Small toolrooms keep asking us for a dial indicator with the plunger coming out of the back. You stand at the lathe or mill facing the dial, and it feels the work straight away from you. They use it to compare depths and to clock a job true. It's a dry shop, 0 to 40 °C, with dust about and oily hands. Plan on 4,000 a year.

It has to read thousandths of an inch over at least 0.1 in without anyone counting turns, with marks at least 0.8 mm apart at the pointer's tip. No more than one division wrong anywhere in the range, and the same reading going in and coming out within half a division. Contact force between 0.5 and 1.5 N all the way. Zero gets set by hand, anywhere round the dial, and must stay put against a 1 N drag on the rim.

It's held by a 1/4 in round bar, in stands and tool posts that grip the last 20 mm. I want at least 75 mm of bar below the dial, those 20 mm included. Some shops have 8 mm indicator holders instead, 10 mm thick with an M5 clamp screw, gripping right behind the body. Standard No. 4-48 UNF contact points must screw in. Keep the dial under 45 mm across, the head under 55 mm from window to contact tip, and the lot under 100 g with the bar. People will lean on the body or ram the plunger home, so allow 100 N for either. Our service bench must be able to change a scratched window and get at the works.

The designer's answer:

## What the brief fixes

One pointer turn should cover the whole 0.1 in range, so nobody counts turns. That gives 100 divisions and 2.54 mm of travel per turn. I add run-up for setting zero and make the stroke 3.3 mm.

At a radius of 16.8 mm the marks stand 2π × 16.8 / 100 = 1.06 mm apart. The dial is therefore 36 mm and the bezel 40 mm.

The worst load on the bar is a hand's 100 N at the top of the bezel, 20 mm above the dial's centre, with only the last 20 mm gripped.

## Turning a straight push into a pointer's turn

Plunger and pointer axes are parallel, which rules out the ordinary rack movement.

| Choice | Option | Verdict |
|---|---|---|
| Movement | Rack, pinion and right-angle gears | A direct pinion would be 2.54/π = 0.81 mm across, so it needs a train of wheels as well |
| | Bell crank, sector and pinion | A 6 mm arm has 1.27³/(6 × 6²) = 0.0095 mm of arc error at each end of the range, plus gears and pivots |
| | **Helical cam on the pointer's shaft** | Two working pieces and a constant ratio; accuracy rests on one helix |
| Scale | 0.05 in per turn | Wider marks, but two turns to count and half the lead |
| | **0.1 in per turn** | One turn, steeper helix |
| Bezel hold | Squeezed O-ring | Friction only, and rubber ages |
| | **Sprung wire ring** | A steel catch and a brake in one |

## A helix that runs both ways

A hardened pin in the plunger carries a 0.8 mm nose, which rides in the groove of a 2 mm cam. It touches at a radius of 0.61 mm, so the lead angle is atan(2.54 / (2π × 0.61)) = 33.5°. At the rim of a 4 mm cam it would be 11°, and dry friction of 0.25 would lock it.

The groove is 1.2 mm wide along the axis and the nose takes 0.96 mm. A hairspring takes up the slack by holding one flank on the nose in both directions. It is 0.05 × 0.5 mm strip, about 245 mm long. Wound 738° at rest, it gives 0.030 N mm; 270° and 0.011 N mm remain at full stroke. With so little torque, the shaft runs on 0.79 mm pivots in jewels, and its domed end stands on an end stone.

## Keeping the plunger straight and free

The 4 mm plunger runs in a bronze bush 27.5 mm long. A collar on the cross pin slides in a slot in the bush's head, close to the cam, and stops the plunger turning. Collar and inner land are picked for 0.006 mm of play.

The bush's 8 mm stem is 12 mm long for the 10 mm holders. A clamp screw squeezes it, so its bore is opened to 4.2 mm. The outer guide is the last 2 mm of a spout that starts beyond the stem, with 0.012 mm of play.

The return spring has 0.25 mm wire and 7 working coils, at 0.134 N/mm. Compressed 6.0 mm at rest and 9.3 mm at full stroke, it gives 0.80 and 1.25 N. The slot's end is the outward stop. A post inside the spring is the inward stop, reached with the spring at 3.2 mm and clear of solid.

## A zero that turns but stays

The bezel carries dial, window and front ring. A 0.8 mm wire ring in the case has three lobes that press on a 30° ramp inside the bezel and draw its ledge onto the case. If the bezel is pulled, it lifts 0.1 mm and a square shoulder catches the wire.

## Pieces and processes at 4,000 a year

This volume pays for one small mould, not for progressive dies. Most pieces are turned from bar.

| Piece | Material | Process and what it asks |
|---|---|---|
| Case | aluminium 6061-T6 | Turned, milled, anodised; plate register and jewel seat in one chucking |
| Holding rod | 42CrMo4, quenched and tempered | Turned, threaded, blackened; relief at the shoulder |
| Bush | phosphor bronze | Turned, slotted, honed and lapped; relief cut from both ends |
| Plunger | stainless 303 | Turned, ground; a waist keeps the pin's press fit off the running faces |
| Cross pin; contact point | tool steel O1; 16MnCr5 | Turned, hardened, ground |
| Cam shaft | stainless 420 | Turned, groove chased, hardened, ground, helix lapped; groove open at both ends |
| Top plate, stop post, stud, collet | brass C360 | Turned; reamed seats, saw-width slits |
| Return spring; hairspring | spring steel; phosphor bronze | Coiled; the hairspring is heat-set |
| Spring ring | stainless 301 | Bent from wire |
| Bezel | aluminium 6063-T6 | Tube extruded with its grip ribs, then turned |
| Front ring | aluminium 6061-T6 | Turned from tube |
| Dial; pointer | aluminium 5052-H32; 7075-T6 | Laser cut and painted; dial ticks engraved and filled |
| Pointer hub | brass C260 | Turned, taper reamed, staked to the pointer |
| Crystal | acrylic | Moulded; even wall, draft, gate on the hidden rim |

Bought: two ring jewels, the end stone, two M2 × 5 screws and shellac.

Aluminium matters for mass. The case weighs about 25 g; in brass it would be about 78 g, and with the 24 g bar alone that breaks the 100 g limit.

## From case to closed head

1. Press the bush into the case, lay in the end stone and press the rear jewel over it.
2. Press the cross pin into the plunger and drop both into the bush. Wind the cam shaft in past the nose.
3. Add the return spring, then the top plate with its jewel and post, and two screws.
4. Push on the collet. Fit the stud with the hairspring soldered in, turn the collet to wind the preload, and lock the hook with shellac.
5. Spring the wire ring into its groove, snap on the bezel and bond the dial.
6. Press the staked pointer and hub onto the shaft's taper.
7. Press the head into the front ring with the crystal inside, pushing on the bezel's flat back. Screw in contact point and rod.

## Check against the brief

| Target | Verdict |
|---|---|
| 0.001 in over 0.1 in, no counting | Met: one turn, within a 3.3 mm stroke, if zero is set in its first 0.76 mm; see the weak spots |
| Marks 0.8 mm apart | Met: 1.06 mm at the tip |
| One division of error | To be tested; the collar's play accounts for about a quarter division, other plays and the helix for the rest |
| Same reading in and out | To be tested; the hairspring keeps one flank in contact |
| 0.5 to 1.5 N | To be tested; about 0.65 to 1.35 N estimated with friction |
| Zero set all round, holds 1 N | Turns 360°; about 2 N at the rim estimated, to be tested |
| 1/4 in bar, 75 mm below the dial | Met: 6.35 mm, 87 mm with the gripped end |
| 8 mm holders | Stem size and length met; free running when clamped to be tested |
| No. 4-48 UNF points | Met: tapped 5.5 mm deep for a 4.5 mm thread |
| Under 45 mm across, 55 mm deep | Met: 40 mm and 51.3 mm, plunger out |
| Under 100 g | Met: about 85 g, summed from the pieces |
| 0 to 40 °C, dust, oily hands | Met for heat: 20 °C either way changes the bush's 0.02 mm press fit by 0.001 mm and the collar's play by 0.0003 mm. The bezel has ribs for oily hands. Dust is not kept out yet |
| 100 N on body or plunger | Missed by the cam when the plunger is rammed: see the weak spots. Met on the plain bar at the clamp, 426 against 750 MPa; not yet at its relief or on the top plate, below. To be tested: the window, which is sized below, the bar's seat in the case, its thread when the push is on one side of the dial and could unscrew it, and the grip of the bush's press fit when held by the stem |
| Service | Met: front ring and crystal lift off; with the pointer drawn, the dial warmed off its glue and two screws out, the top plate (26 mm) comes out through the bezel's 28 mm ledge |

For the 100 N case, the bar at the clamp sees 100 × 107 / 25.1 = 426 MPa. Its 3.9 mm relief sees 100 × 34 / 5.82 = 584 MPa, ignoring tightening and help from the shoulder. The tempered steel yields above 750 MPa. But a push on the dial's side turns the thread with 100 × 20 = 2000 N mm, and tightening it that far pulls with about 2000/(0.2 × 5) = 2000 N, or 167 MPa more in the relief. That leaves no margin, so the joint needs a thicker thread or a lock against turning. The top plate sees about 124 MPa. Annealed C360 yields at about that, so the plate must be thicker or come from half-hard bar with a certified yield.

A hand that leans on the head lands on the window. With 100 N on a patch 10 mm across, and the rim resting at a radius of 18.1 mm, a window of thickness t sees 6/t² × 100/(4π) × (1 + 1.37 ln(18.1/5)) = 132/t² MPa. At 1.1 mm that is 109 MPa, and acrylic breaks at about 70, so the window is 3 mm thick and sees 15 MPa. It sags about 0.2 mm, and the pointer's hub is 0.8 mm behind it.

Weak spots, of which the first two must go, the third is for the buyer to judge and the last can stay:
- There is no shock release, and a hard knock on the plunger can shift the pointer on its taper or harm the cam. The movement must get one that still keeps the reading within one division. What gives way, at what force, and how it comes back to the same reading have to be worked out and tried.
- The plunger has a close fit but no seal against dust. The spout needs a wiper, whose drag has to be counted in the contact force.
- The stroke is 1.3 turns and there is no turn counter, so the user must zero within the first 3.3 − 2.54 = 0.76 mm of the travel. The buyer has yet to be asked whether that rule will do; if not, it needs a counter.
- The bezel does not come off again; service goes through it.

## The cam can't take a shove yet

The model below doesn't have the shock release, the wiper, or the stronger bar joint and top plate, and the indicator can't be sold without them.

design.py (build123d, millimetres) builds the pieces and their assembly, and ends with product, the parts list, where each made piece names the folder of its shop programs. Its other words: bodies: what moves as one, the first standing still; joins: how the copies of a body hold; joints: a tree, each at 0 in the pose drawn; holds_by: the pair that keeps a setting, or hand, or load; flexible: thin and springy; stops: copies that meet at the end of a range; loops: pins that close a linkage; springs: their two ends; order: each copy with the way it comes from, and how far; show: about six seconds of the product at work; stands: false if it is held, hung or bolted down; mounted: what a wall, door or bench holds; set: formed after fitting; in_place: wound, tied or threaded where it sits; yearly: how many are made in a year; spec: the ratings, loads, sizes and flows of such a product; lead: screwed in along its way; tolerances: datums, sizes and fits that matter, by piece.

FILE: design.py
"""Back-plunger dial indicator, 0.001 in x 0.1 in, with a helical cam movement, on a holding rod."""
from math import asin, atan, ceil, cos, degrees, pi, radians, sqrt, tan

from build123d import *


INCH = 25.4
EDGE, CHAMFER = 0.2, 0.3  # broken edges and lead-ins
TIGHT = 0.02  # interference of the small press fits, on the shaft
SNUG = 0.01  # the same under 2 mm, and the play of the pivots
PLAY = 0.03  # clearance of a register, off the shaft
LAPPED = 0.006  # play of the plunger and of the cross pin in the bush; both are graded in steps of 0.002 and picked to suit it

# Reading
LEAD = 0.1 * INCH  # plunger travel for one turn of the pointer
DIVISIONS = 100
STROKE = 3.3  # the range and the run-up to zero
BEZEL_SET = 4.8
REST_READING = 77.5

# Dial; its face is z = 0 of the head, and z points to the reader
DIAL_D = 36
DIAL_T, DIAL_HOLE = 0.6, 2
TICK_END, TICK_W, TICK_DEPTH = 17.8, 0.25, 0.3
TICK_START = {10: 14.4, 5: 15.1, 1: 15.6}  # inner radius of every tenth, fifth and single tick

# Bezel, front ring and crystal
BEZEL_D, BEZEL_FRONT, BEZEL_BACK, BEZEL_EDGE = 40, 1.4, -5.5, 0.5
KNURLS, KNURL_DEPTH = 110, 0.3
NECK_BORE, NECK_TOP = 36.2, 2.9  # the crystal rests on the neck, clear of the pointer's hub when a hand bends it
BEZEL_BORE = 32.2  # leaves a flat back behind the neck, on which the bezel is pressed into the front ring
LEDGE_D, LEDGE_T = 28, 0.9  # carries the dial and rests on the case
RING_D, RING_BORE, RING_H, RING_R = 39.4, 37.8, 3.4, 0.6
LIP_D, LIP_T = 37, 0.6
NECK_D = RING_BORE + 0.05  # light press fit: a case knife in the seam lifts the front ring off
CRYSTAL_D, CRYSTAL_T, CRYSTAL_R = 36.6, 3, 1  # a flat plate, thick enough for a hand's 100 N
FLANGE_D, FLANGE_T = 37.6, 1.5  # the crystal's rim, under the lip; high enough for a gate that fills the plate
FLANGE_R, GATE_FLAT, DRAFT = 0.3, 0.35, 0.05  # root radius, flat that sinks the gate, draft of 1 in 20

# Spring ring: an open wire ring with three lobes that keeps and brakes the bezel
WIRE_D, WIRE_DEPTH = 0.8, 1.4
WIRE_GAP, WIRE_FREE = 10, 5  # degrees between its ends, and of preload in each bend
WIRE_FLOOR_D, WIRE_SEAT_D, WIRE_GROOVE_W = 30.4, 33.6, 0.9  # floors of the grooves in case and bezel
CATCH_D, CATCH_PLAY = 33, 0.1  # the square shoulder that the lobes catch behind, and the lift before they meet it
RAMP, WIRE_SEAT_W = radians(30), 0.6  # the lobes press on a ramp from shoulder to floor, and so draw the bezel onto the case
RAMP_L = (WIRE_SEAT_D - CATCH_D) / 2 / tan(RAMP)
MOUTH_D, MOUTH_L = 34.4, 1.5  # the bezel's lead-in
LOBE_TOP = CATCH_D / 2 + (CATCH_PLAY + WIRE_D / 2) * tan(RAMP) - WIRE_D / 2 / cos(RAMP)  # the wire's centre from the axis
LOBE_SHIFT = (LOBE_TOP - (WIRE_FLOOR_D + WIRE_D) / 2) / (2 - sqrt(3))  # the arcs' centres from the axis
LOBE_R, FLANK_R = LOBE_TOP - LOBE_SHIFT, (WIRE_FLOOR_D + WIRE_D) / 2 + LOBE_SHIFT
WIRE_END = (FLANK_R, 30 - WIRE_GAP / 2)
WIRE_BENDS = [WIRE_END, *[(r, 60) for r in (LOBE_R, FLANK_R, LOBE_R, FLANK_R, LOBE_R)], WIRE_END]

# Case; depths count from its front face
BODY_D, CASE_H, BODY_R = 30, 17, 1.2
CUP_D, CUP_H = BEZEL_BORE - 0.1, 4  # inside the bezel
RECESS_D, RECESS_DEPTH = 26, 3  # register of the top plate
WELL_D, POCKET_D, WELL_DEPTH = 4, 10.5, 13  # room for the cam shaft and for the bush's head
OFFSET = 6.5  # plunger above the dial's axis
SCREW_D, SCREW_L, SCREW_HOLE, SCREW_TAPPED = 2, 5, 2.4, 4.5  # M2
SCREW_DRILL, SCREW_DRILLED = 1.6, 6
SCREWS = [(-9, 4.5), (9, 4.5)]  # beside the stop post, whose load they take

# Holding rod: 1/4 in shank for stands and tool posts
ROD_D, ROD_L, ROD_EDGE, ROD_DEPTH = INCH / 4, 93, 0.4, 10.8
ROD_THREAD, ROD_PITCH, ROD_THREAD_L = 5, 0.8, 8.5  # M5
ROD_RELIEF_D, ROD_RELIEF_W, ROD_LEAD_IN = 3.9, 1.6, 0.6
ROD_SEAT, ROD_SEAT_D = 14, 7  # spot face under the dial's axis
ROD_TAPPED, ROD_DRILLED = 10, 11.2  # blind, so that the movement stays shut

# Bush: its stem fits 8 mm indicator holders, and the slot in its head guides the cross pin close to the cam
STEM_D, STEM_L, BUSH_D, BUSH_L, BUSH_BORE = 8, 12, 8.5, CASE_H - WELL_DEPTH, 4
HEAD_D, HEAD_H, SLOT_W, SLOT_END = 10, 7.5, 2, 1.5
SPOUT_D, SPOUT_L, GUIDE_L = 7, 4, 2  # beyond the stem, where no holder grips; the plunger's outer guide is in its end
BUSH_END = -BUSH_L - STEM_L - SPOUT_L
CHAMBER_D, CHAMBER_TOP = 4.2, 1  # the bore is relieved where the press fit or a holder's screw closes it

# Plunger: it runs on a land at each end, and the pin is pressed through its waist
PLUNGER_D, PLUNGER_L, LAND_L, WAIST_D, WAIST_L, PIN_AT = BUSH_BORE - LAPPED, 28, 1, 3.8, 11.5, 2
FOOT_D = BUSH_BORE - 2 * LAPPED  # the outer land, with play for what a clamp closes the guide

# Cross pin: seat, neck, the collar that runs in the slot, and the rounded nose
PIN_D, PIN_L, PIN_NECK_D, PIN_NECK_L, COLLAR_D, COLLAR_L = 1.5, 3.4, 1.8, 2.1, SLOT_W - LAPPED, 0.8
NOSE_D, NOSE_EDGE, NOSE_ROOT = 0.8, 0.15, 0.3
NOSE_R = 0.46  # from the dial's axis to the nose's end
NOSE_L = OFFSET - WAIST_D / 2 - NOSE_R  # from the pin's shoulder
LEAD_ANGLE = atan(LEAD / (2 * pi * (NOSE_R + NOSE_EDGE)))  # 33 degrees where the nose touches

# Contact point with the No. 4-48 UNF thread of inch indicators
POINT_THREAD, POINT_PITCH, POINT_THREAD_L = 0.112 * INCH, INCH / 48, 4.5
POINT_D, POINT_L, POINT_R = 5, INCH / 4, 4
POINT_KNURL = 3  # length of the finger grip, which is drawn plain
POINT_RELIEF_D, POINT_RELIEF_W, POINT_LEAD_IN = 2.1, 1, 0.4
POINT_DRILL, POINT_DRILLED, POINT_TAPPED = 2.35, 7, 5.5

# Cam shaft, jewels and top plate
JEWEL_D, JEWEL_HOLE, JEWEL_T = 2.5, 0.8, 1
STONE_D, STONE_T, STONE_SEAT = 2.3, 0.8, 2.4  # the end stone lies on the floor of its seat, shut in by the rear jewel
JEWEL_SEAT, JEWEL_DRILL = JEWEL_D - TIGHT, 2  # seats cut with a jewelling reamer
FUNNEL_H = (WELL_D - JEWEL_SEAT) / 2 / tan(radians(59))  # the point of the well's drill leads the stones in
PIVOT_D, DOME_R, END_SHAKE = JEWEL_HOLE - SNUG, 5, 0.2  # a flat dome spreads the force that presses the pointer on
CAM_D, CORE_D, CAM_START, CAM_L, GROOVE_W, RUN_OUT, ARBOR_D = 2, 0.8, 1.6, 5.2, 1.2, 1.6, 1.1
COLLET_D, COLLET_H, COLLET_BORE = 2, 1, 0.7  # split, so that it is pushed on and turned by hand
COLLET_SHOULDER_D = 2.5  # carries the hairspring's first turn, level with the floor of the stud's slit, and clears the second
SEAT_D, TAPER = COLLET_BORE + SNUG, 1 / 50  # the collet's seat, and beyond it the pointer's ISO 2339 taper
PLATE_D, PLATE_T = RECESS_D - PLAY, 1.5
POST_D, PEG_D, PEG_L = 2.6, 2, 1.4  # stop post, and the pegs of post and stud in the plate

# Springs
SPRING_D, SPRING_WIRE, SPRING_COILS, SPRING_FREE = 3.7, 0.25, 7, 12.5
HAIR_T, HAIR_W, HAIR_PITCH, HAIR_HALF_TURNS, HAIR_BEND, HAIR_TAB = 0.05, 0.5, 0.35, 24, 0.3, 4
HAIR_PRELOAD = 360 * STROKE / LEAD + 270  # wound at rest; three quarters of a turn are left at full stroke
HAIR_RADII = [(COLLET_D + HAIR_T + n * HAIR_PITCH) / 2 for n in range(HAIR_HALF_TURNS + 1)]
HOOK_R, HOOK_L = 0.15, 0.4  # the hairspring's inner end, on the middle line of the collet's split
HOOK_SET = degrees(asin(HOOK_R / (HAIR_RADII[0] - HOOK_R)))  # from that line to where the hook meets the collet's rim
HOOK_X = HOOK_L - HOOK_R / tan(radians(HOOK_SET))
HAIR_BENDS = [(HOOK_R, 90 + HOOK_SET), (HAIR_RADII[0], 180 - HOOK_SET), *[(r, 180) for r in HAIR_RADII[1:]]]
STUD_D, STUD_H, STUD_OFFSET = 4, 2, 8
SLIT_W, SLIT_DEPTH = 0.4, 0.8  # as wide as the thinnest saw

# Pointer and hub
POINTER_T, POINTER_L, POINTER_W, POINTER_TIP = 0.2, 16.8, 1, 0.25
TAIL_AT, TAIL_W, EYE_D, EYE_HOLE = 6.5, 0.45, 2.4, 1.6
HUB_D, HUB_H, HUB_SINK = 4.2, 0.9, 1.4
HUB_GRIP = SNUG  # interference once it is pressed home on the taper
RIVET_D, RIVET_HEAD_D, RIVET_HEAD_H = 2, 2.6, 0.3  # staked behind the pointer
POINTER_HOLE = RIVET_D + 0.05

# Levels in the head
CASE_Z = -DIAL_T - LEDGE_T
WIRE_Z = CASE_Z - WIRE_DEPTH + (WIRE_GROOVE_W - WIRE_D) / 2  # against the front wall of the case's groove
CATCH_Z = WIRE_Z - WIRE_D / 2 - CATCH_PLAY
PLATE_Z = CASE_Z - RECESS_DEPTH
FLOOR_Z = CASE_Z - WELL_DEPTH
PIN_Z = FLOOR_Z + SLOT_END
PLUNGER_Z = PIN_Z + PIN_AT
SHAFT_Z = FLOOR_Z - JEWEL_T  # the cam's thrust keeps the shaft on the end stone
STUD_Z = PLATE_Z + PLATE_T
COLLET_Z = STUD_Z + STUD_H
HAIR_Z = COLLET_Z - SLIT_DEPTH
POINTER_Z = 1
HUB_Z = POINTER_Z + POINTER_T
SPRING_L = PLATE_Z - PLUNGER_Z
POST_L = SPRING_L - STROKE

# Along the cam shaft, from its domed end
ARBOR_END = PLATE_Z - END_SHAKE - SHAFT_Z
PIVOT_END = COLLET_Z - COLLET_H - SHAFT_Z
SEAT_END = COLLET_Z - SHAFT_Z
SHAFT_L = HUB_Z + HUB_H - SHAFT_Z
TIP_D = SEAT_D - TAPER * (SHAFT_L - SEAT_END)
RIVET_L = POINTER_T + RIVET_HEAD_H * (RIVET_HEAD_D**2 - TIP_D**2) / (RIVET_D**2 - TIP_D**2)  # the hub's tail before staking

UP = (Align.CENTER, Align.CENTER, Align.MIN)
DOWN = (Align.CENTER, Align.CENTER, Align.MAX)


def rim(piece, d, z):
    """The round edge of diameter d at height z."""
    return [e for e in piece.edges().filter_by(GeomType.CIRCLE) if abs(e.radius - d / 2) < 1e-4 and abs(e.center().Z - z) < 1e-4]


def tick_start(n):
    return next(r for every, r in TICK_START.items() if n % every == 0)


def make_case():
    with BuildPart() as case:
        Cylinder(CUP_D / 2, CUP_H, align=DOWN)
        Cylinder(BODY_D / 2, CASE_H, align=DOWN)
        fillet(rim(case, BODY_D, -CASE_H), BODY_R)
        with BuildSketch(Plane.XY.offset(-WIRE_DEPTH)):
            Circle(CUP_D / 2)
            Circle(WIRE_FLOOR_D / 2, mode=Mode.SUBTRACT)
        extrude(amount=WIRE_GROOVE_W / 2, both=True, mode=Mode.SUBTRACT)
        Hole(RECESS_D / 2, RECESS_DEPTH)
        chamfer(rim(case, CUP_D, 0) + rim(case, CUP_D, -CUP_H) + rim(case, RECESS_D, 0), CHAMFER)
        Hole(WELL_D / 2, WELL_DEPTH - FUNNEL_H)
        with Locations((0, 0, -WELL_DEPTH)):
            Cone(JEWEL_SEAT / 2, WELL_D / 2, FUNNEL_H, align=UP, mode=Mode.SUBTRACT)
            CounterBoreHole(STONE_SEAT / 2, JEWEL_SEAT / 2, JEWEL_T, JEWEL_T + STONE_T)
        with Locations((0, OFFSET)):
            CounterBoreHole(BUSH_D / 2, POCKET_D / 2, WELL_DEPTH)
        with Locations((0, OFFSET, -WELL_DEPTH)):
            Cone(BUSH_D / 2, BUSH_D / 2 + EDGE, EDGE, align=DOWN, mode=Mode.SUBTRACT)
        with Locations([(x, y, -RECESS_DEPTH) for x, y in SCREWS]):
            CounterBoreHole(SCREW_DRILL / 2, SCREW_D / 2, SCREW_TAPPED, SCREW_DRILLED)
        with Locations(Plane.XZ.offset(ROD_SEAT).shift_origin((0, -ROD_SEAT, -ROD_DEPTH))):
            Cylinder(ROD_SEAT_D / 2, BODY_D / 2 - ROD_SEAT, align=UP, mode=Mode.SUBTRACT)
            CounterBoreHole((ROD_THREAD - ROD_PITCH) / 2, ROD_THREAD / 2, ROD_TAPPED, ROD_DRILLED)
    return case.part


def make_bezel():
    with BuildPart() as bezel:
        with Locations((0, 0, BEZEL_BACK)):
            Cylinder(BEZEL_D / 2, BEZEL_FRONT - BEZEL_BACK, align=UP)
            chamfer(bezel.edges().filter_by(GeomType.CIRCLE), BEZEL_EDGE)
            Cylinder(NECK_D / 2, NECK_TOP - BEZEL_BACK, align=UP)
            Cylinder(BEZEL_BORE / 2, CASE_Z - BEZEL_BACK, align=UP, mode=Mode.SUBTRACT)
        with Locations((0, 0, NECK_TOP)):
            CounterBoreHole(LEDGE_D / 2, NECK_BORE / 2, NECK_TOP + DIAL_T)
        with Locations((0, 0, CATCH_Z + RAMP_L)):
            Cylinder(WIRE_SEAT_D / 2, WIRE_SEAT_W, align=UP, mode=Mode.SUBTRACT)
            Cone(CATCH_D / 2, WIRE_SEAT_D / 2, RAMP_L, align=DOWN, mode=Mode.SUBTRACT)
        with Locations((0, 0, BEZEL_BACK)):
            Cone(MOUTH_D / 2, BEZEL_BORE / 2, MOUTH_L, align=UP, mode=Mode.SUBTRACT)
        chamfer(rim(bezel, NECK_D, NECK_TOP), EDGE)
        with BuildSketch():
            with PolarLocations(BEZEL_D / 2, KNURLS):
                RegularPolygon(KNURL_DEPTH, 4)
        extrude(amount=BEZEL_BACK, both=True, mode=Mode.SUBTRACT)
    return bezel.part


def make_front_ring():
    with BuildPart() as ring:
        Cylinder(RING_D / 2, RING_H, align=DOWN)
        fillet(rim(ring, RING_D, 0), RING_R)
        Hole(LIP_D / 2)
        with Locations((0, 0, -LIP_T)):
            Cylinder(RING_BORE / 2, RING_H, align=DOWN, mode=Mode.SUBTRACT)
        chamfer(rim(ring, RING_BORE, -RING_H) + rim(ring, LIP_D, 0), EDGE)
    return ring.part


def make_crystal():

    with BuildPart() as crystal:
        with BuildSketch(Plane.XZ) as section:
            Polygon((0, 0), (FLANGE_D / 2, 0), (FLANGE_D / 2 - DRAFT * FLANGE_T, FLANGE_T), (CRYSTAL_D / 2, FLANGE_T),
                    (CRYSTAL_D / 2 - DRAFT * (CRYSTAL_T - FLANGE_T), CRYSTAL_T), (0, CRYSTAL_T), align=None)
            fillet(section.vertices().group_by(Axis.Y)[1].sort_by(Axis.X)[0], FLANGE_R)

            fillet(section.vertices().group_by(Axis.Y)[-1].sort_by(Axis.X)[-1], CRYSTAL_R)
        revolve(axis=Axis.Z)
        split(bisect_by=Plane.YZ.offset(FLANGE_D / 2 - GATE_FLAT), keep=Keep.BOTTOM)
    return crystal.part


def make_dial():
    with BuildPart() as dial:
        Cylinder(DIAL_D / 2, DIAL_T, align=DOWN)
        Hole(DIAL_HOLE / 2)
        with BuildSketch():
            for n in range(DIVISIONS):
                with Locations(Rot(Z=-360 * n / DIVISIONS) * Pos(0, TICK_END)):
                    Rectangle(TICK_W, TICK_END - tick_start(n), align=(Align.CENTER, Align.MAX))
        extrude(amount=-TICK_DEPTH, mode=Mode.SUBTRACT)
    return dial.part


def make_pointer():
    with BuildPart() as pointer:
        with BuildSketch():
            with BuildLine():
                Polyline((0, POINTER_L), (POINTER_TIP / 2, POINTER_L), (POINTER_W / 2, 0), (TAIL_W / 2, -TAIL_AT), (0, -TAIL_AT))
                mirror(about=Plane.YZ)
            make_face()
            Circle(HUB_D / 2)
            Circle(POINTER_HOLE / 2, mode=Mode.SUBTRACT)
            with Locations((0, -TAIL_AT)):
                Circle(EYE_D / 2)
                Circle(EYE_HOLE / 2, mode=Mode.SUBTRACT)
        extrude(amount=POINTER_T)
    return pointer.part


def make_pointer_hub(staked=True):
    with BuildPart() as hub:
        Cylinder(HUB_D / 2, HUB_H, align=UP)
        chamfer(rim(hub, HUB_D, HUB_H), EDGE / 2)
        if staked:
            Cylinder(RIVET_D / 2, POINTER_T, align=DOWN)
            with Locations((0, 0, -POINTER_T)):
                Cylinder(RIVET_HEAD_D / 2, RIVET_HEAD_H, align=DOWN)
        else:
            Cylinder(RIVET_D / 2, RIVET_L, align=DOWN)
        with Locations((0, 0, HUB_H)):
            CounterSinkHole((TIP_D - HUB_GRIP) / 2, HUB_SINK / 2, counter_sink_angle=90)
            Cone((SEAT_D - HUB_GRIP) / 2, (TIP_D - HUB_GRIP) / 2, SHAFT_L - SEAT_END, align=DOWN, mode=Mode.SUBTRACT)
    return hub.part


def make_holding_rod():
    with BuildPart() as rod:
        Cylinder(ROD_D / 2, ROD_L, align=DOWN)
        Cylinder(ROD_RELIEF_D / 2, ROD_RELIEF_W, align=UP)
        with Locations((0, 0, ROD_RELIEF_W)):
            Cylinder(ROD_THREAD / 2, ROD_THREAD_L - ROD_RELIEF_W, align=UP)
        chamfer(rim(rod, ROD_D, -ROD_L), ROD_EDGE)
        chamfer(rim(rod, ROD_THREAD, ROD_THREAD_L), ROD_LEAD_IN)
    return rod.part


def make_bush():
    with BuildPart() as bush:
        Cylinder(HEAD_D / 2, HEAD_H, align=UP)
        Cylinder((BUSH_D + TIGHT) / 2, BUSH_L, align=DOWN)
        chamfer(rim(bush, BUSH_D + TIGHT, -BUSH_L), (BUSH_D + TIGHT - STEM_D) / 2)
        Cylinder(STEM_D / 2, BUSH_L + STEM_L, align=DOWN)
        Cylinder(SPOUT_D / 2, -BUSH_END, align=DOWN)
        Hole(BUSH_BORE / 2)
        with Locations((0, 0, CHAMBER_TOP)):
            Cylinder(CHAMBER_D / 2, CHAMBER_TOP - BUSH_END - GUIDE_L, align=DOWN, mode=Mode.SUBTRACT)
        chamfer(rim(bush, STEM_D, -BUSH_L - STEM_L) + rim(bush, SPOUT_D, BUSH_END) + rim(bush, BUSH_BORE, HEAD_H), CHAMFER)
        with BuildSketch(Plane.XZ):
            SlotCenterPoint((0, HEAD_H), (0, SLOT_END), SLOT_W)
        extrude(amount=HEAD_D / 2, mode=Mode.SUBTRACT)
    return bush.part


def make_plunger():
    with BuildPart() as plunger:
        Cylinder(PLUNGER_D / 2, LAND_L, align=DOWN)
        Cylinder(WAIST_D / 2, PLUNGER_L, align=DOWN)
        with Locations((0, 0, -PLUNGER_L)):
            Cylinder(FOOT_D / 2, PLUNGER_L - LAND_L - WAIST_L, align=UP)
        chamfer(rim(plunger, FOOT_D, -PLUNGER_L), EDGE)
        with Locations(Plane.XZ.shift_origin((0, 0, -PIN_AT))):
            Hole(PIN_D / 2)
        with Locations(Plane.XY.offset(-PLUNGER_L).reverse()):
            CounterBoreHole(POINT_DRILL / 2, POINT_THREAD / 2, POINT_TAPPED, POINT_DRILLED)
    return plunger.part


def make_cross_pin():
    cone = (COLLAR_D - NOSE_D) / 2
    with BuildPart() as pin:
        Cylinder((PIN_D + SNUG) / 2, PIN_L, align=DOWN)
        Cylinder(PIN_NECK_D / 2, PIN_NECK_L, align=UP)
        Cylinder(NOSE_D / 2, NOSE_L, align=UP)
        with Locations((0, 0, PIN_NECK_L + COLLAR_L)):
            Cylinder(COLLAR_D / 2, COLLAR_L, align=DOWN)
            Cone(COLLAR_D / 2, NOSE_D / 2, cone, align=UP)
        fillet(rim(pin, NOSE_D, PIN_NECK_L + COLLAR_L + cone), NOSE_ROOT)
        fillet(rim(pin, NOSE_D, NOSE_L), NOSE_EDGE)
        chamfer(rim(pin, PIN_D + SNUG, -PIN_L), EDGE)
    return pin.part


def make_contact_point():
    with BuildPart() as point:
        Cylinder(POINT_D / 2, POINT_L, align=DOWN)
        with BuildSketch(Plane.XZ):
            with Locations((0, POINT_R - POINT_L)):
                Circle(POINT_R)
                Rectangle(POINT_R, POINT_L, align=(Align.MIN, Align.MIN))
            split(bisect_by=Plane.YZ)
        revolve(axis=Axis.Z, mode=Mode.INTERSECT)
        Cylinder(POINT_RELIEF_D / 2, POINT_RELIEF_W, align=UP)
        with Locations((0, 0, POINT_RELIEF_W)):
            Cylinder(POINT_THREAD / 2, POINT_THREAD_L - POINT_RELIEF_W, align=UP)
        chamfer(rim(point, POINT_THREAD, POINT_THREAD_L), POINT_LEAD_IN)
    return point.part

def make_cam_shaft():
    with BuildPart() as groove:  # one right-hand turn, starting on +x at z = 0
        with BuildLine() as path:
            Helix(LEAD, LEAD, CORE_D / 2)
        with BuildSketch(Plane.XZ):
            with Locations((CORE_D / 2, 0)):
                Rectangle(CAM_D / 2, GROOVE_W, align=(Align.MIN, Align.CENTER))
        sweep(path=path.line, is_frenet=True)
    with BuildPart() as shaft:
        with Locations((0, 0, CAM_START)):
            Cylinder(CAM_D / 2, CAM_L, align=UP)
        for turn in range(ceil((CAM_START + CAM_L + GROOVE_W / 2) / LEAD)):
            add(Pos(Z=turn * LEAD) * groove.part, mode=Mode.SUBTRACT)
        with BuildPart():
            Cylinder(PIVOT_D / 2, CAM_START, align=UP)
            Sphere(DOME_R, align=UP, mode=Mode.INTERSECT)
        with Locations((0, 0, CAM_START + CAM_L)):
            Cylinder(PIVOT_D / 2, RUN_OUT, align=UP)
        with Locations((0, 0, ARBOR_END)):
            Cylinder(ARBOR_D / 2, ARBOR_END - CAM_START - CAM_L - RUN_OUT, align=DOWN)
            Cylinder(PIVOT_D / 2, PIVOT_END - ARBOR_END, align=UP)
        with Locations((0, 0, SEAT_END)):
            Cylinder(SEAT_D / 2, COLLET_H, align=DOWN)
            Cone(SEAT_D / 2, TIP_D / 2, SHAFT_L - SEAT_END, align=UP)
        chamfer(rim(shaft, TIP_D, SHAFT_L), EDGE / 2)
    return shaft.part


def make_top_plate():
    with BuildPart() as plate:
        Cylinder(PLATE_D / 2, PLATE_T, align=UP)
        with Locations(Plane.XY.reverse()):
            CounterBoreHole(JEWEL_DRILL / 2, JEWEL_SEAT / 2, JEWEL_T)
        chamfer(rim(plate, PLATE_D, 0), CHAMFER)
        chamfer(rim(plate, JEWEL_SEAT, 0), EDGE / 2)
        with Locations((0, OFFSET), (0, -STUD_OFFSET)):
            Hole(PEG_D / 2)
        with Locations(SCREWS):
            Hole(SCREW_HOLE / 2)
    return plate.part


def make_post(d, length):
    with BuildPart() as post:
        Cylinder(d / 2, length, align=UP)
        Cylinder((PEG_D + TIGHT) / 2, PEG_L, align=DOWN)
        chamfer(rim(post, PEG_D + TIGHT, -PEG_L), EDGE)
    return post.part


def make_stop_post():
    return make_post(POST_D, POST_L)


def make_hairspring_stud():
    with BuildPart() as stud:
        add(make_post(STUD_D, STUD_H))
        with Locations((0, 0, STUD_H)):
            Box(STUD_D, SLIT_W, SLIT_DEPTH, align=DOWN, mode=Mode.SUBTRACT)
    return stud.part


def make_collet():
    with BuildPart() as collet:
        Cylinder(COLLET_D / 2, COLLET_H, align=DOWN)
        with Locations((0, 0, -SLIT_DEPTH)):
            Cylinder(COLLET_SHOULDER_D / 2, COLLET_H - SLIT_DEPTH, align=DOWN)
        Hole(COLLET_BORE / 2)
        Box(COLLET_D, SLIT_W, COLLET_H, align=(Align.MAX, Align.CENTER, Align.MAX), mode=Mode.SUBTRACT)
    return collet.part


def make_hairspring():
    """A hook for the collet's split, a half turn on its rim, half turns clockwise outward, and a tab for the stud. It drives the pointer clockwise."""
    with BuildPart() as spring:
        with BuildSketch():
            with BuildLine():
                leg = Line((HOOK_X, 0), (HOOK_X - HOOK_L, 0))
                for r, angle in HAIR_BENDS:
                    leg = JernArc(leg @ 1, leg % 1, r, -angle)
                leg = JernArc(leg @ 1, leg % 1, HAIR_BEND, 90)
                Line(leg @ 1, leg @ 1 + (HAIR_TAB, 0))
            trace(line_width=HAIR_T)
        extrude(amount=HAIR_W)
    return spring.part


def make_shellac():
    """The drop that sets in the collet's split, round the hook and over it."""
    with BuildPart() as drop:
        with Locations((HOOK_X - HOOK_L / 2, 0)):
            Box(HOOK_L, SLIT_W, SLIT_DEPTH, align=UP)
            Box(HOOK_L, HAIR_T, HAIR_W, align=UP, mode=Mode.SUBTRACT)
    return drop.part


def make_spring_ring():
    with BuildPart() as ring:
        with BuildLine() as path:
            leg = first = CenterArc((-LOBE_SHIFT, 0), FLANK_R, WIRE_GAP / 2, WIRE_END[1])
            for r, angle in WIRE_BENDS[1:]:
                leg = JernArc(leg @ 1, leg % 1, r, angle)
        with BuildSketch(first ^ 0):
            Circle(WIRE_D / 2)
        sweep(path=path.line)
    return ring.part


def make_return_spring():
    with BuildPart() as spring:
        Cylinder(SPRING_D / 2, SPRING_L, align=UP)
        Hole(SPRING_D / 2 - SPRING_WIRE)
    return spring.part


def make_end_stone():
    with BuildPart() as stone:
        Cylinder(STONE_D / 2, STONE_T, align=UP)
    return stone.part


def make_jewel():
    with BuildPart() as jewel:
        Cylinder(JEWEL_D / 2, JEWEL_T, align=UP)
        chamfer(jewel.edges().filter_by(GeomType.CIRCLE), EDGE / 2)
        Hole(JEWEL_HOLE / 2)
    return jewel.part


def make_plate_screw():
    with BuildPart() as screw:
        Cylinder(SCREW_D, 0.8 * SCREW_D, align=UP)
        fillet(screw.edges().sort_by(Axis.Z)[-1], 0.4 * SCREW_D)
        with Locations((0, 0, 0.8 * SCREW_D)), PolarLocations(0, 2, angular_range=180):
            Box(SCREW_D, SCREW_D / 4, SCREW_D / 2, align=DOWN, mode=Mode.SUBTRACT)
        Cylinder(SCREW_D / 2, SCREW_L, align=DOWN)
    return screw.part


POSE = Location((0, 0, ROD_L + ROD_SEAT), (90, 0, 0))
POINTER_SET = BEZEL_SET - 360 * REST_READING / DIVISIONS
HAIR_SET = degrees(asin((HAIR_BEND - (SLIT_W - HAIR_T) / 2) / STUD_OFFSET)) - 90  # lays the tab on a flank of the stud's slit
CAM_SET = 90 - 360 * (PIN_Z - SHAFT_Z + (GROOVE_W - NOSE_D / cos(LEAD_ANGLE)) / 2) / LEAD  # lays the groove's rear flank on the nose


def at(x, y, z):
    """A point of the head, in the product's frame."""
    return list((POSE * Pos(x, y, z)).position)


if __name__ == "__main__":
    jewel, screw = make_jewel(), make_plate_screw()
    assembly = Compound(children=[
        POSE * Pos(Z=CASE_Z) * make_case(),  # Case-1
        Pos(0, ROD_DEPTH - CASE_Z, ROD_L) * make_holding_rod(),  # Holding rod-1
        POSE * Pos(0, OFFSET, FLOOR_Z) * make_bush(),  # Bush-1
        POSE * Pos(0, OFFSET, PLUNGER_Z) * make_plunger(),  # Plunger-1
        POSE * Pos(0, OFFSET - WAIST_D / 2, PIN_Z) * Rot(X=90) * make_cross_pin(),  # Cross pin-1
        POSE * Pos(0, OFFSET, PLUNGER_Z - PLUNGER_L) * make_contact_point(),  # Contact point-1
        POSE * Pos(0, OFFSET, PLUNGER_Z) * make_return_spring(),  # Return spring-1
        POSE * Pos(Z=SHAFT_Z) * Rot(Z=CAM_SET) * make_cam_shaft(),  # Cam shaft-1
        POSE * Pos(Z=SHAFT_Z - STONE_T) * make_end_stone(),  # End stone-1
        *[POSE * Pos(Z=z) * jewel for z in (SHAFT_Z, PLATE_Z)],  # Jewel
        POSE * Pos(Z=PLATE_Z) * make_top_plate(),  # Top plate-1
        *[POSE * Pos(x, y, STUD_Z) * screw for x, y in SCREWS],  # Plate screw
        POSE * Pos(0, OFFSET, PLATE_Z) * Rot(X=180) * make_stop_post(),  # Stop post-1
        POSE * Pos(0, -STUD_OFFSET, STUD_Z) * Rot(Z=HAIR_SET) * make_hairspring_stud(),  # Hairspring stud-1
        POSE * Pos(Z=COLLET_Z) * Rot(Z=HAIR_SET) * make_collet(),  # Collet-1
        POSE * Pos(Z=HAIR_Z) * Rot(Z=HAIR_SET) * make_hairspring(),  # Hairspring-1
        POSE * Pos(Z=HAIR_Z) * Rot(Z=HAIR_SET) * make_shellac(),  # Shellac-1
        POSE * Pos(Z=WIRE_Z) * make_spring_ring(),  # Spring ring-1
        POSE * Rot(Z=BEZEL_SET) * make_bezel(),  # Bezel-1
        POSE * Rot(Z=BEZEL_SET) * make_dial(),  # Dial-1
        POSE * Pos(Z=POINTER_Z) * Rot(Z=POINTER_SET) * make_pointer(),  # Pointer-1
        POSE * Pos(Z=HUB_Z) * make_pointer_hub(),  # Pointer hub-1
        POSE * Pos(Z=NECK_TOP) * make_crystal(),  # Crystal-1
        POSE * Pos(Z=NECK_TOP + FLANGE_T + LIP_T) * make_front_ring(),  # Front ring-1
    ])

FRONT, BACK = [0, -1, 0], [0, 1, 0]
PRELOAD = 0.8  # travel onto the reference face, where the bezel is set to zero


def thread(male, d, pitch, start, end):
    return [{"male": male, "d": d, "pitch": pitch, "from": start, "to": end}]


def held(*faces):
    """Round faces of fits, each (diameter, z, band) or (diameter, z, band, y of its axis), on the size as drawn."""
    return [{"at": [d / 2, sum(y), z], "size": band} for d, z, band, *y in faces]


product = {
    "name": "Back-plunger dial indicator",
    "yearly": 4000,
    "pieces": {
        "Case": {"folder": "case", "material": "aluminium 6061-T6", "finish": "aluminium",
                 "threads": thread(False, ROD_THREAD, ROD_PITCH, [0, -ROD_SEAT, -ROD_DEPTH], [0, ROD_TAPPED - ROD_SEAT, -ROD_DEPTH])},
        "Holding rod": {"folder": "holding_rod", "material": "alloy steel 42CrMo4", "finish": "blackened steel",
                        "threads": thread(True, ROD_THREAD, ROD_PITCH, [0, 0, ROD_THREAD_L], [0, 0, ROD_RELIEF_W])},
        "Bush": {"folder": "bush", "material": "phosphor bronze", "finish": "bronze"},
        "Plunger": {"folder": "plunger", "material": "stainless steel 303", "finish": "stainless steel",
                    "threads": thread(False, POINT_THREAD, POINT_PITCH, [0, 0, -PLUNGER_L], [0, 0, POINT_TAPPED - PLUNGER_L])},
        "Cross pin": {"folder": "cross_pin", "material": "tool steel O1", "finish": "steel"},
        "Contact point": {"folder": "contact_point", "material": "case-hardening steel 16MnCr5", "finish": "chrome",
                          "threads": thread(True, POINT_THREAD, POINT_PITCH, [0, 0, POINT_THREAD_L], [0, 0, POINT_RELIEF_W])},
        "Return spring": {"folder": "return_spring", "material": "spring steel", "finish": "steel"},
        "Cam shaft": {"folder": "cam_shaft", "material": "stainless steel 420", "finish": "stainless steel"},
        "Top plate": {"folder": "top_plate", "material": "brass C360", "finish": "brass"},
        "Stop post": {"folder": "stop_post", "material": "brass C360", "finish": "brass"},
        "Hairspring stud": {"folder": "hairspring_stud", "material": "brass C360", "finish": "brass"},
        "Collet": {"folder": "collet", "material": "brass C360", "finish": "brass"},
        "Hairspring": {"folder": "hairspring", "material": "phosphor bronze", "finish": "bronze", "flexible": True},  # heat-set after coiling
        "Spring ring": {"folder": "spring_ring", "material": "stainless spring steel 301", "finish": "stainless steel", "flexible": True},
        "Bezel": {"folder": "bezel", "material": "aluminium 6063-T6", "finish": "aluminium"},
        "Dial": {"folder": "dial", "material": "aluminium 5052-H32", "finish": "white paint", "inside": "black paint"},
        "Pointer": {"folder": "pointer", "material": "aluminium 7075-T6", "finish": "black paint"},
        "Pointer hub": {"folder": "pointer_hub", "material": "brass C260", "finish": "nickel", "set": True},
        "Crystal": {"folder": "crystal", "material": "acrylic", "finish": "clear"},
        "Front ring": {"folder": "front_ring", "material": "aluminium 6061-T6", "finish": "aluminium"},
        "Jewel": {"bought": "ring jewel 0.8 x 2.5 x 1, synthetic ruby", "material": "ruby", "finish": "#a01030 plastic", "grams": 0.02},
        "End stone": {"bought": "cap jewel 2.3 x 0.8, synthetic ruby", "material": "ruby", "finish": "#a01030 plastic", "grams": 0.01},
        "Plate screw": {"bought": "ISO7045 M2x5"},
        "Shellac": {"bought": "shellac resin in spirit, one drop", "material": "shellac resin", "finish": "#b06a1e plastic", "grams": 0.0001},
    },
    "bodies": {
        "frame": ["Case-1"],
        "plunger": ["Plunger-1", "Cross pin-1", "Contact point-1"],
        "pointer": ["Cam shaft-1", "Collet-1", "Shellac-1", "Pointer hub-1", "Pointer-1"],
        "bezel": ["Bezel-1", "Dial-1", "Crystal-1", "Front ring-1"],
    },
    "joins": [
        ["Bush-1", "Case-1", "press"], ["Jewel-1", "Case-1", "press"], ["Jewel-2", "Top plate-1", "press"],
        ["Stop post-1", "Top plate-1", "press"], ["Hairspring stud-1", "Top plate-1", "press"],
        ["Hairspring-1", "Hairspring stud-1", "solder"],  # lead-free soft solder
        ["Shellac-1", "Collet-1", "glue"],  # the hairspring's hook is set in it
        ["Cross pin-1", "Plunger-1", "press"], ["Collet-1", "Cam shaft-1", "press"],
        ["Pointer hub-1", "Cam shaft-1", "press"], ["Pointer hub-1", "Pointer-1", "stake"],
        ["Dial-1", "Bezel-1", "glue"], ["Front ring-1", "Bezel-1", "press"],
    ],
    "joints": [
        {"name": "plunger", "type": "slide", "on": "frame", "moves": "plunger", "at": at(0, OFFSET, FLOOR_Z), "axis": FRONT, "range": [0, STROKE]},
        # the oiled helix runs on the cross pin's nose, and the shaft in the frame's jewels (the loop): the hairspring turns it
        # after the nose as the plunger goes in, and the return spring turns it back
        {"name": "pointer", "type": "screw", "on": "plunger", "moves": "pointer", "at": at(0, 0, PIN_Z), "axis": BACK, "pitch": LEAD, "range": [0, 360 * STROKE / LEAD]},
        {"name": "bezel", "type": "hinge", "on": "frame", "moves": "bezel", "at": at(0, 0, CASE_Z), "axis": BACK, "holds_by": ["Spring ring-1", "Bezel-1"]},
    ],
    "stops": [
        {"joint": "plunger", "at": 0, "between": ["Cross pin-1", "Bush-1"]},
        {"joint": "plunger", "at": STROKE, "between": ["Plunger-1", "Stop post-1"]},
    ],
    "loops": [{"between": ["pointer", "frame"], "at": at(0, 0, PLATE_Z), "axis": BACK}],
    "springs": [
        {"copy": "Return spring-1", "from": ["plunger", at(0, OFFSET, PLUNGER_Z)], "to": ["frame", at(0, OFFSET, PLATE_Z)]},
        {"copy": "Hairspring-1", "from": ["frame", at(0, -STUD_OFFSET, HAIR_Z)], "to": ["pointer", at(0, COLLET_D / 2, HAIR_Z)]},
    ],
    "order": [
        {"group": "head", "steps": [
            {"put": ["Case-1"]},
            {"put": ["Bush-1"], "from": FRONT, "travel": 35},  # in a jig that points its slot at the jewel's seat
            {"put": ["End stone-1"], "from": FRONT, "travel": 20},
            {"put": ["Jewel-1"], "from": FRONT, "travel": 20},
            {"group": "plunger", "steps": [{"put": ["Plunger-1"]}, {"put": ["Cross pin-1"], "from": [0, 0, -1], "travel": 10}]},
            {"put": ["@plunger"], "from": FRONT, "travel": 40},
            {"put": ["Cam shaft-1"], "from": FRONT, "travel": 20, "lead": LEAD, "at": at(0, 0, 0)},  # watch oil on the groove, the slot and the jewels
            {"put": ["Return spring-1"], "from": FRONT, "travel": 15},
            {"group": "plate", "steps": [{"put": ["Top plate-1"]}, {"put": ["Jewel-2", "Stop post-1"], "from": BACK, "travel": 5}]},
            {"put": ["@plate"], "from": FRONT, "travel": 15},
            {"put": ["Plate screw-1", "Plate screw-2"], "from": FRONT, "travel": 15},
            {"put": ["Collet-1"], "from": FRONT, "travel": 10},  # shoulder first
            {"group": "hairspring", "steps": [{"put": ["Hairspring stud-1"]}, {"put": ["Hairspring-1"], "from": FRONT, "travel": 5}]},  # soldered and washed
            # the first turn is laid on the collet's shoulder, the hook in the split; the collet is then turned to wind the preload
            {"put": ["@hairspring"], "from": FRONT, "travel": 10},
            {"put": ["Shellac-1"], "in_place": "poured"},
            {"put": ["Spring ring-1"], "in_place": "opened"},  # sprung into its groove, with a film of grease
            {"put": ["Bezel-1"], "from": FRONT, "travel": 15},  # greased on its ledge; it snaps on for good
            {"put": ["Dial-1"], "from": FRONT, "travel": 10},
            {"group": "pointer", "steps": [{"put": ["Pointer-1"]}, {"put": ["Pointer hub-1"], "from": FRONT, "travel": 5}]},
            {"put": ["@pointer"], "from": FRONT, "travel": 10}]},  # pressed onto the dry taper by a guided punch, with about 110 N, which the end stone takes
        {"put": ["Front ring-1"]},  # face down on a ring anvil that clears the crystal
        {"put": ["Crystal-1"], "from": BACK, "travel": 10},
        {"put": ["@head"], "from": BACK, "travel": 10},  # pressed in by a tube that passes over the case and bears on the bezel's flat back
        {"put": ["Contact point-1"], "from": BACK, "travel": 10},
        {"put": ["Holding rod-1"], "from": [0, 0, -1], "travel": 15},
    ],
    "show": [
        {"move": {"plunger": PRELOAD}, "seconds": 1},
        {"move": {"bezel": 360 * (REST_READING / DIVISIONS + PRELOAD / LEAD - 1)}, "seconds": 1},
        {"move": {"plunger": STROKE}, "seconds": 2},
        {"move": {"plunger": 0}, "seconds": 1.5},
        {"move": {"bezel": 0}, "seconds": 0.5},
    ],
    "tolerances": {
        "Case": {"datums": [[SCREWS[0][0], 0, -RECESS_DEPTH], [RECESS_D / 2, 0, -RECESS_DEPTH / 2]], "features": [
            *held((CUP_D, 1 - CUP_H, "h8"), (WIRE_FLOOR_D, -WIRE_DEPTH, "JS9"), (RECESS_D, -RECESS_DEPTH / 2, "H7"), (JEWEL_SEAT, -WELL_DEPTH - JEWEL_T / 2, "JS6")),
            {"at": [0, OFFSET, 1 - CASE_H], "size": "JS6", "position": 0.03},
            {"at": [CUP_D / 2 - CHAMFER, 0, WIRE_GROOVE_W / 2 - WIRE_DEPTH], "place": 0.03}]},
        "Bush": {"features": [
            *held((BUSH_D + TIGHT, -BUSH_L / 2, "js7"), (STEM_D, -BUSH_L - STEM_L / 2, "h6"), (BUSH_BORE, BUSH_END + GUIDE_L / 2, "JS5")),
            *[{"at": [x, 1 - HEAD_D / 2, HEAD_H / 2], "place": 0.01} for x in (-SLOT_W / 2, SLOT_W / 2)]]},
        "Plunger": {"features": [
            *held((PLUNGER_D, -LAND_L / 2, "js5"), (FOOT_D, 2 - PLUNGER_L, "js5")),
            {"at": [PIN_D / 2, 0, -PIN_AT], "size": "JS6"}]},
        "Cross pin": {"features": [
            *held((PIN_D + SNUG, -PIN_L / 2, "js6"), (NOSE_D, NOSE_L - 2 * NOSE_EDGE, "js7")),
            {"at": [0, 0, NOSE_L], "place": 0.01}]},
        "Cam shaft": {"features": held((PIVOT_D, JEWEL_T / 2, "js6"), (PIVOT_D, ARBOR_END + JEWEL_T / 2, "js6"), (SEAT_D, SEAT_END - COLLET_H / 2, "js6"),
                                       (CAM_D, CAM_START + CAM_L / 2, "h7"))},
        "Top plate": {"features": held((PLATE_D, PLATE_T / 2, "js7"), (JEWEL_SEAT, JEWEL_T / 2, "JS6"), *[(PEG_D, PLATE_T / 2, "JS6", y) for y in (OFFSET, -STUD_OFFSET)])},
        "Stop post": {"features": held((PEG_D + TIGHT, -PEG_L / 2, "js7"))},
        "Hairspring stud": {"features": held((PEG_D + TIGHT, -PEG_L / 2, "js7"))},
        "Collet": {"features": held((COLLET_BORE, -COLLET_H / 2, "JS6"))},
        "Bezel": {"features": [
            *held((NECK_D, (BEZEL_FRONT + NECK_TOP) / 2, "js7"), (BEZEL_BORE, CASE_Z - WIRE_DEPTH / 3, "H8"), (WIRE_SEAT_D, CATCH_Z + RAMP_L + WIRE_SEAT_W / 2, "JS9")),
            {"at": [(BEZEL_BORE + CATCH_D) / 4, 0, CATCH_Z], "place": 0.03}]},
        "Front ring": {"features": held((RING_BORE, -RING_H / 2, "JS7"))},
    },
    "spec": {
        "size": [BEZEL_D, None, ROD_L + ROD_SEAT + BEZEL_D / 2],
        "celsius": [0, 40],
        "work": [{"drive": "plunger", "by": "finger", "out": "pointer", "travel": 360 * STROKE / LEAD}],  # in use the workpiece pushes
        # the gauging force, a plunger pushed hard against its stop, and a hand leaning on the head
        "loads": [{"joint": "plunger", "newtons": 1.5}, {"on": "Stop post-1", "newtons": 100, "way": FRONT}, {"on": "Case-1", "newtons": 100, "way": BACK}],
    },
    "stands": False,
    "mounted": ["Holding rod-1"],
}
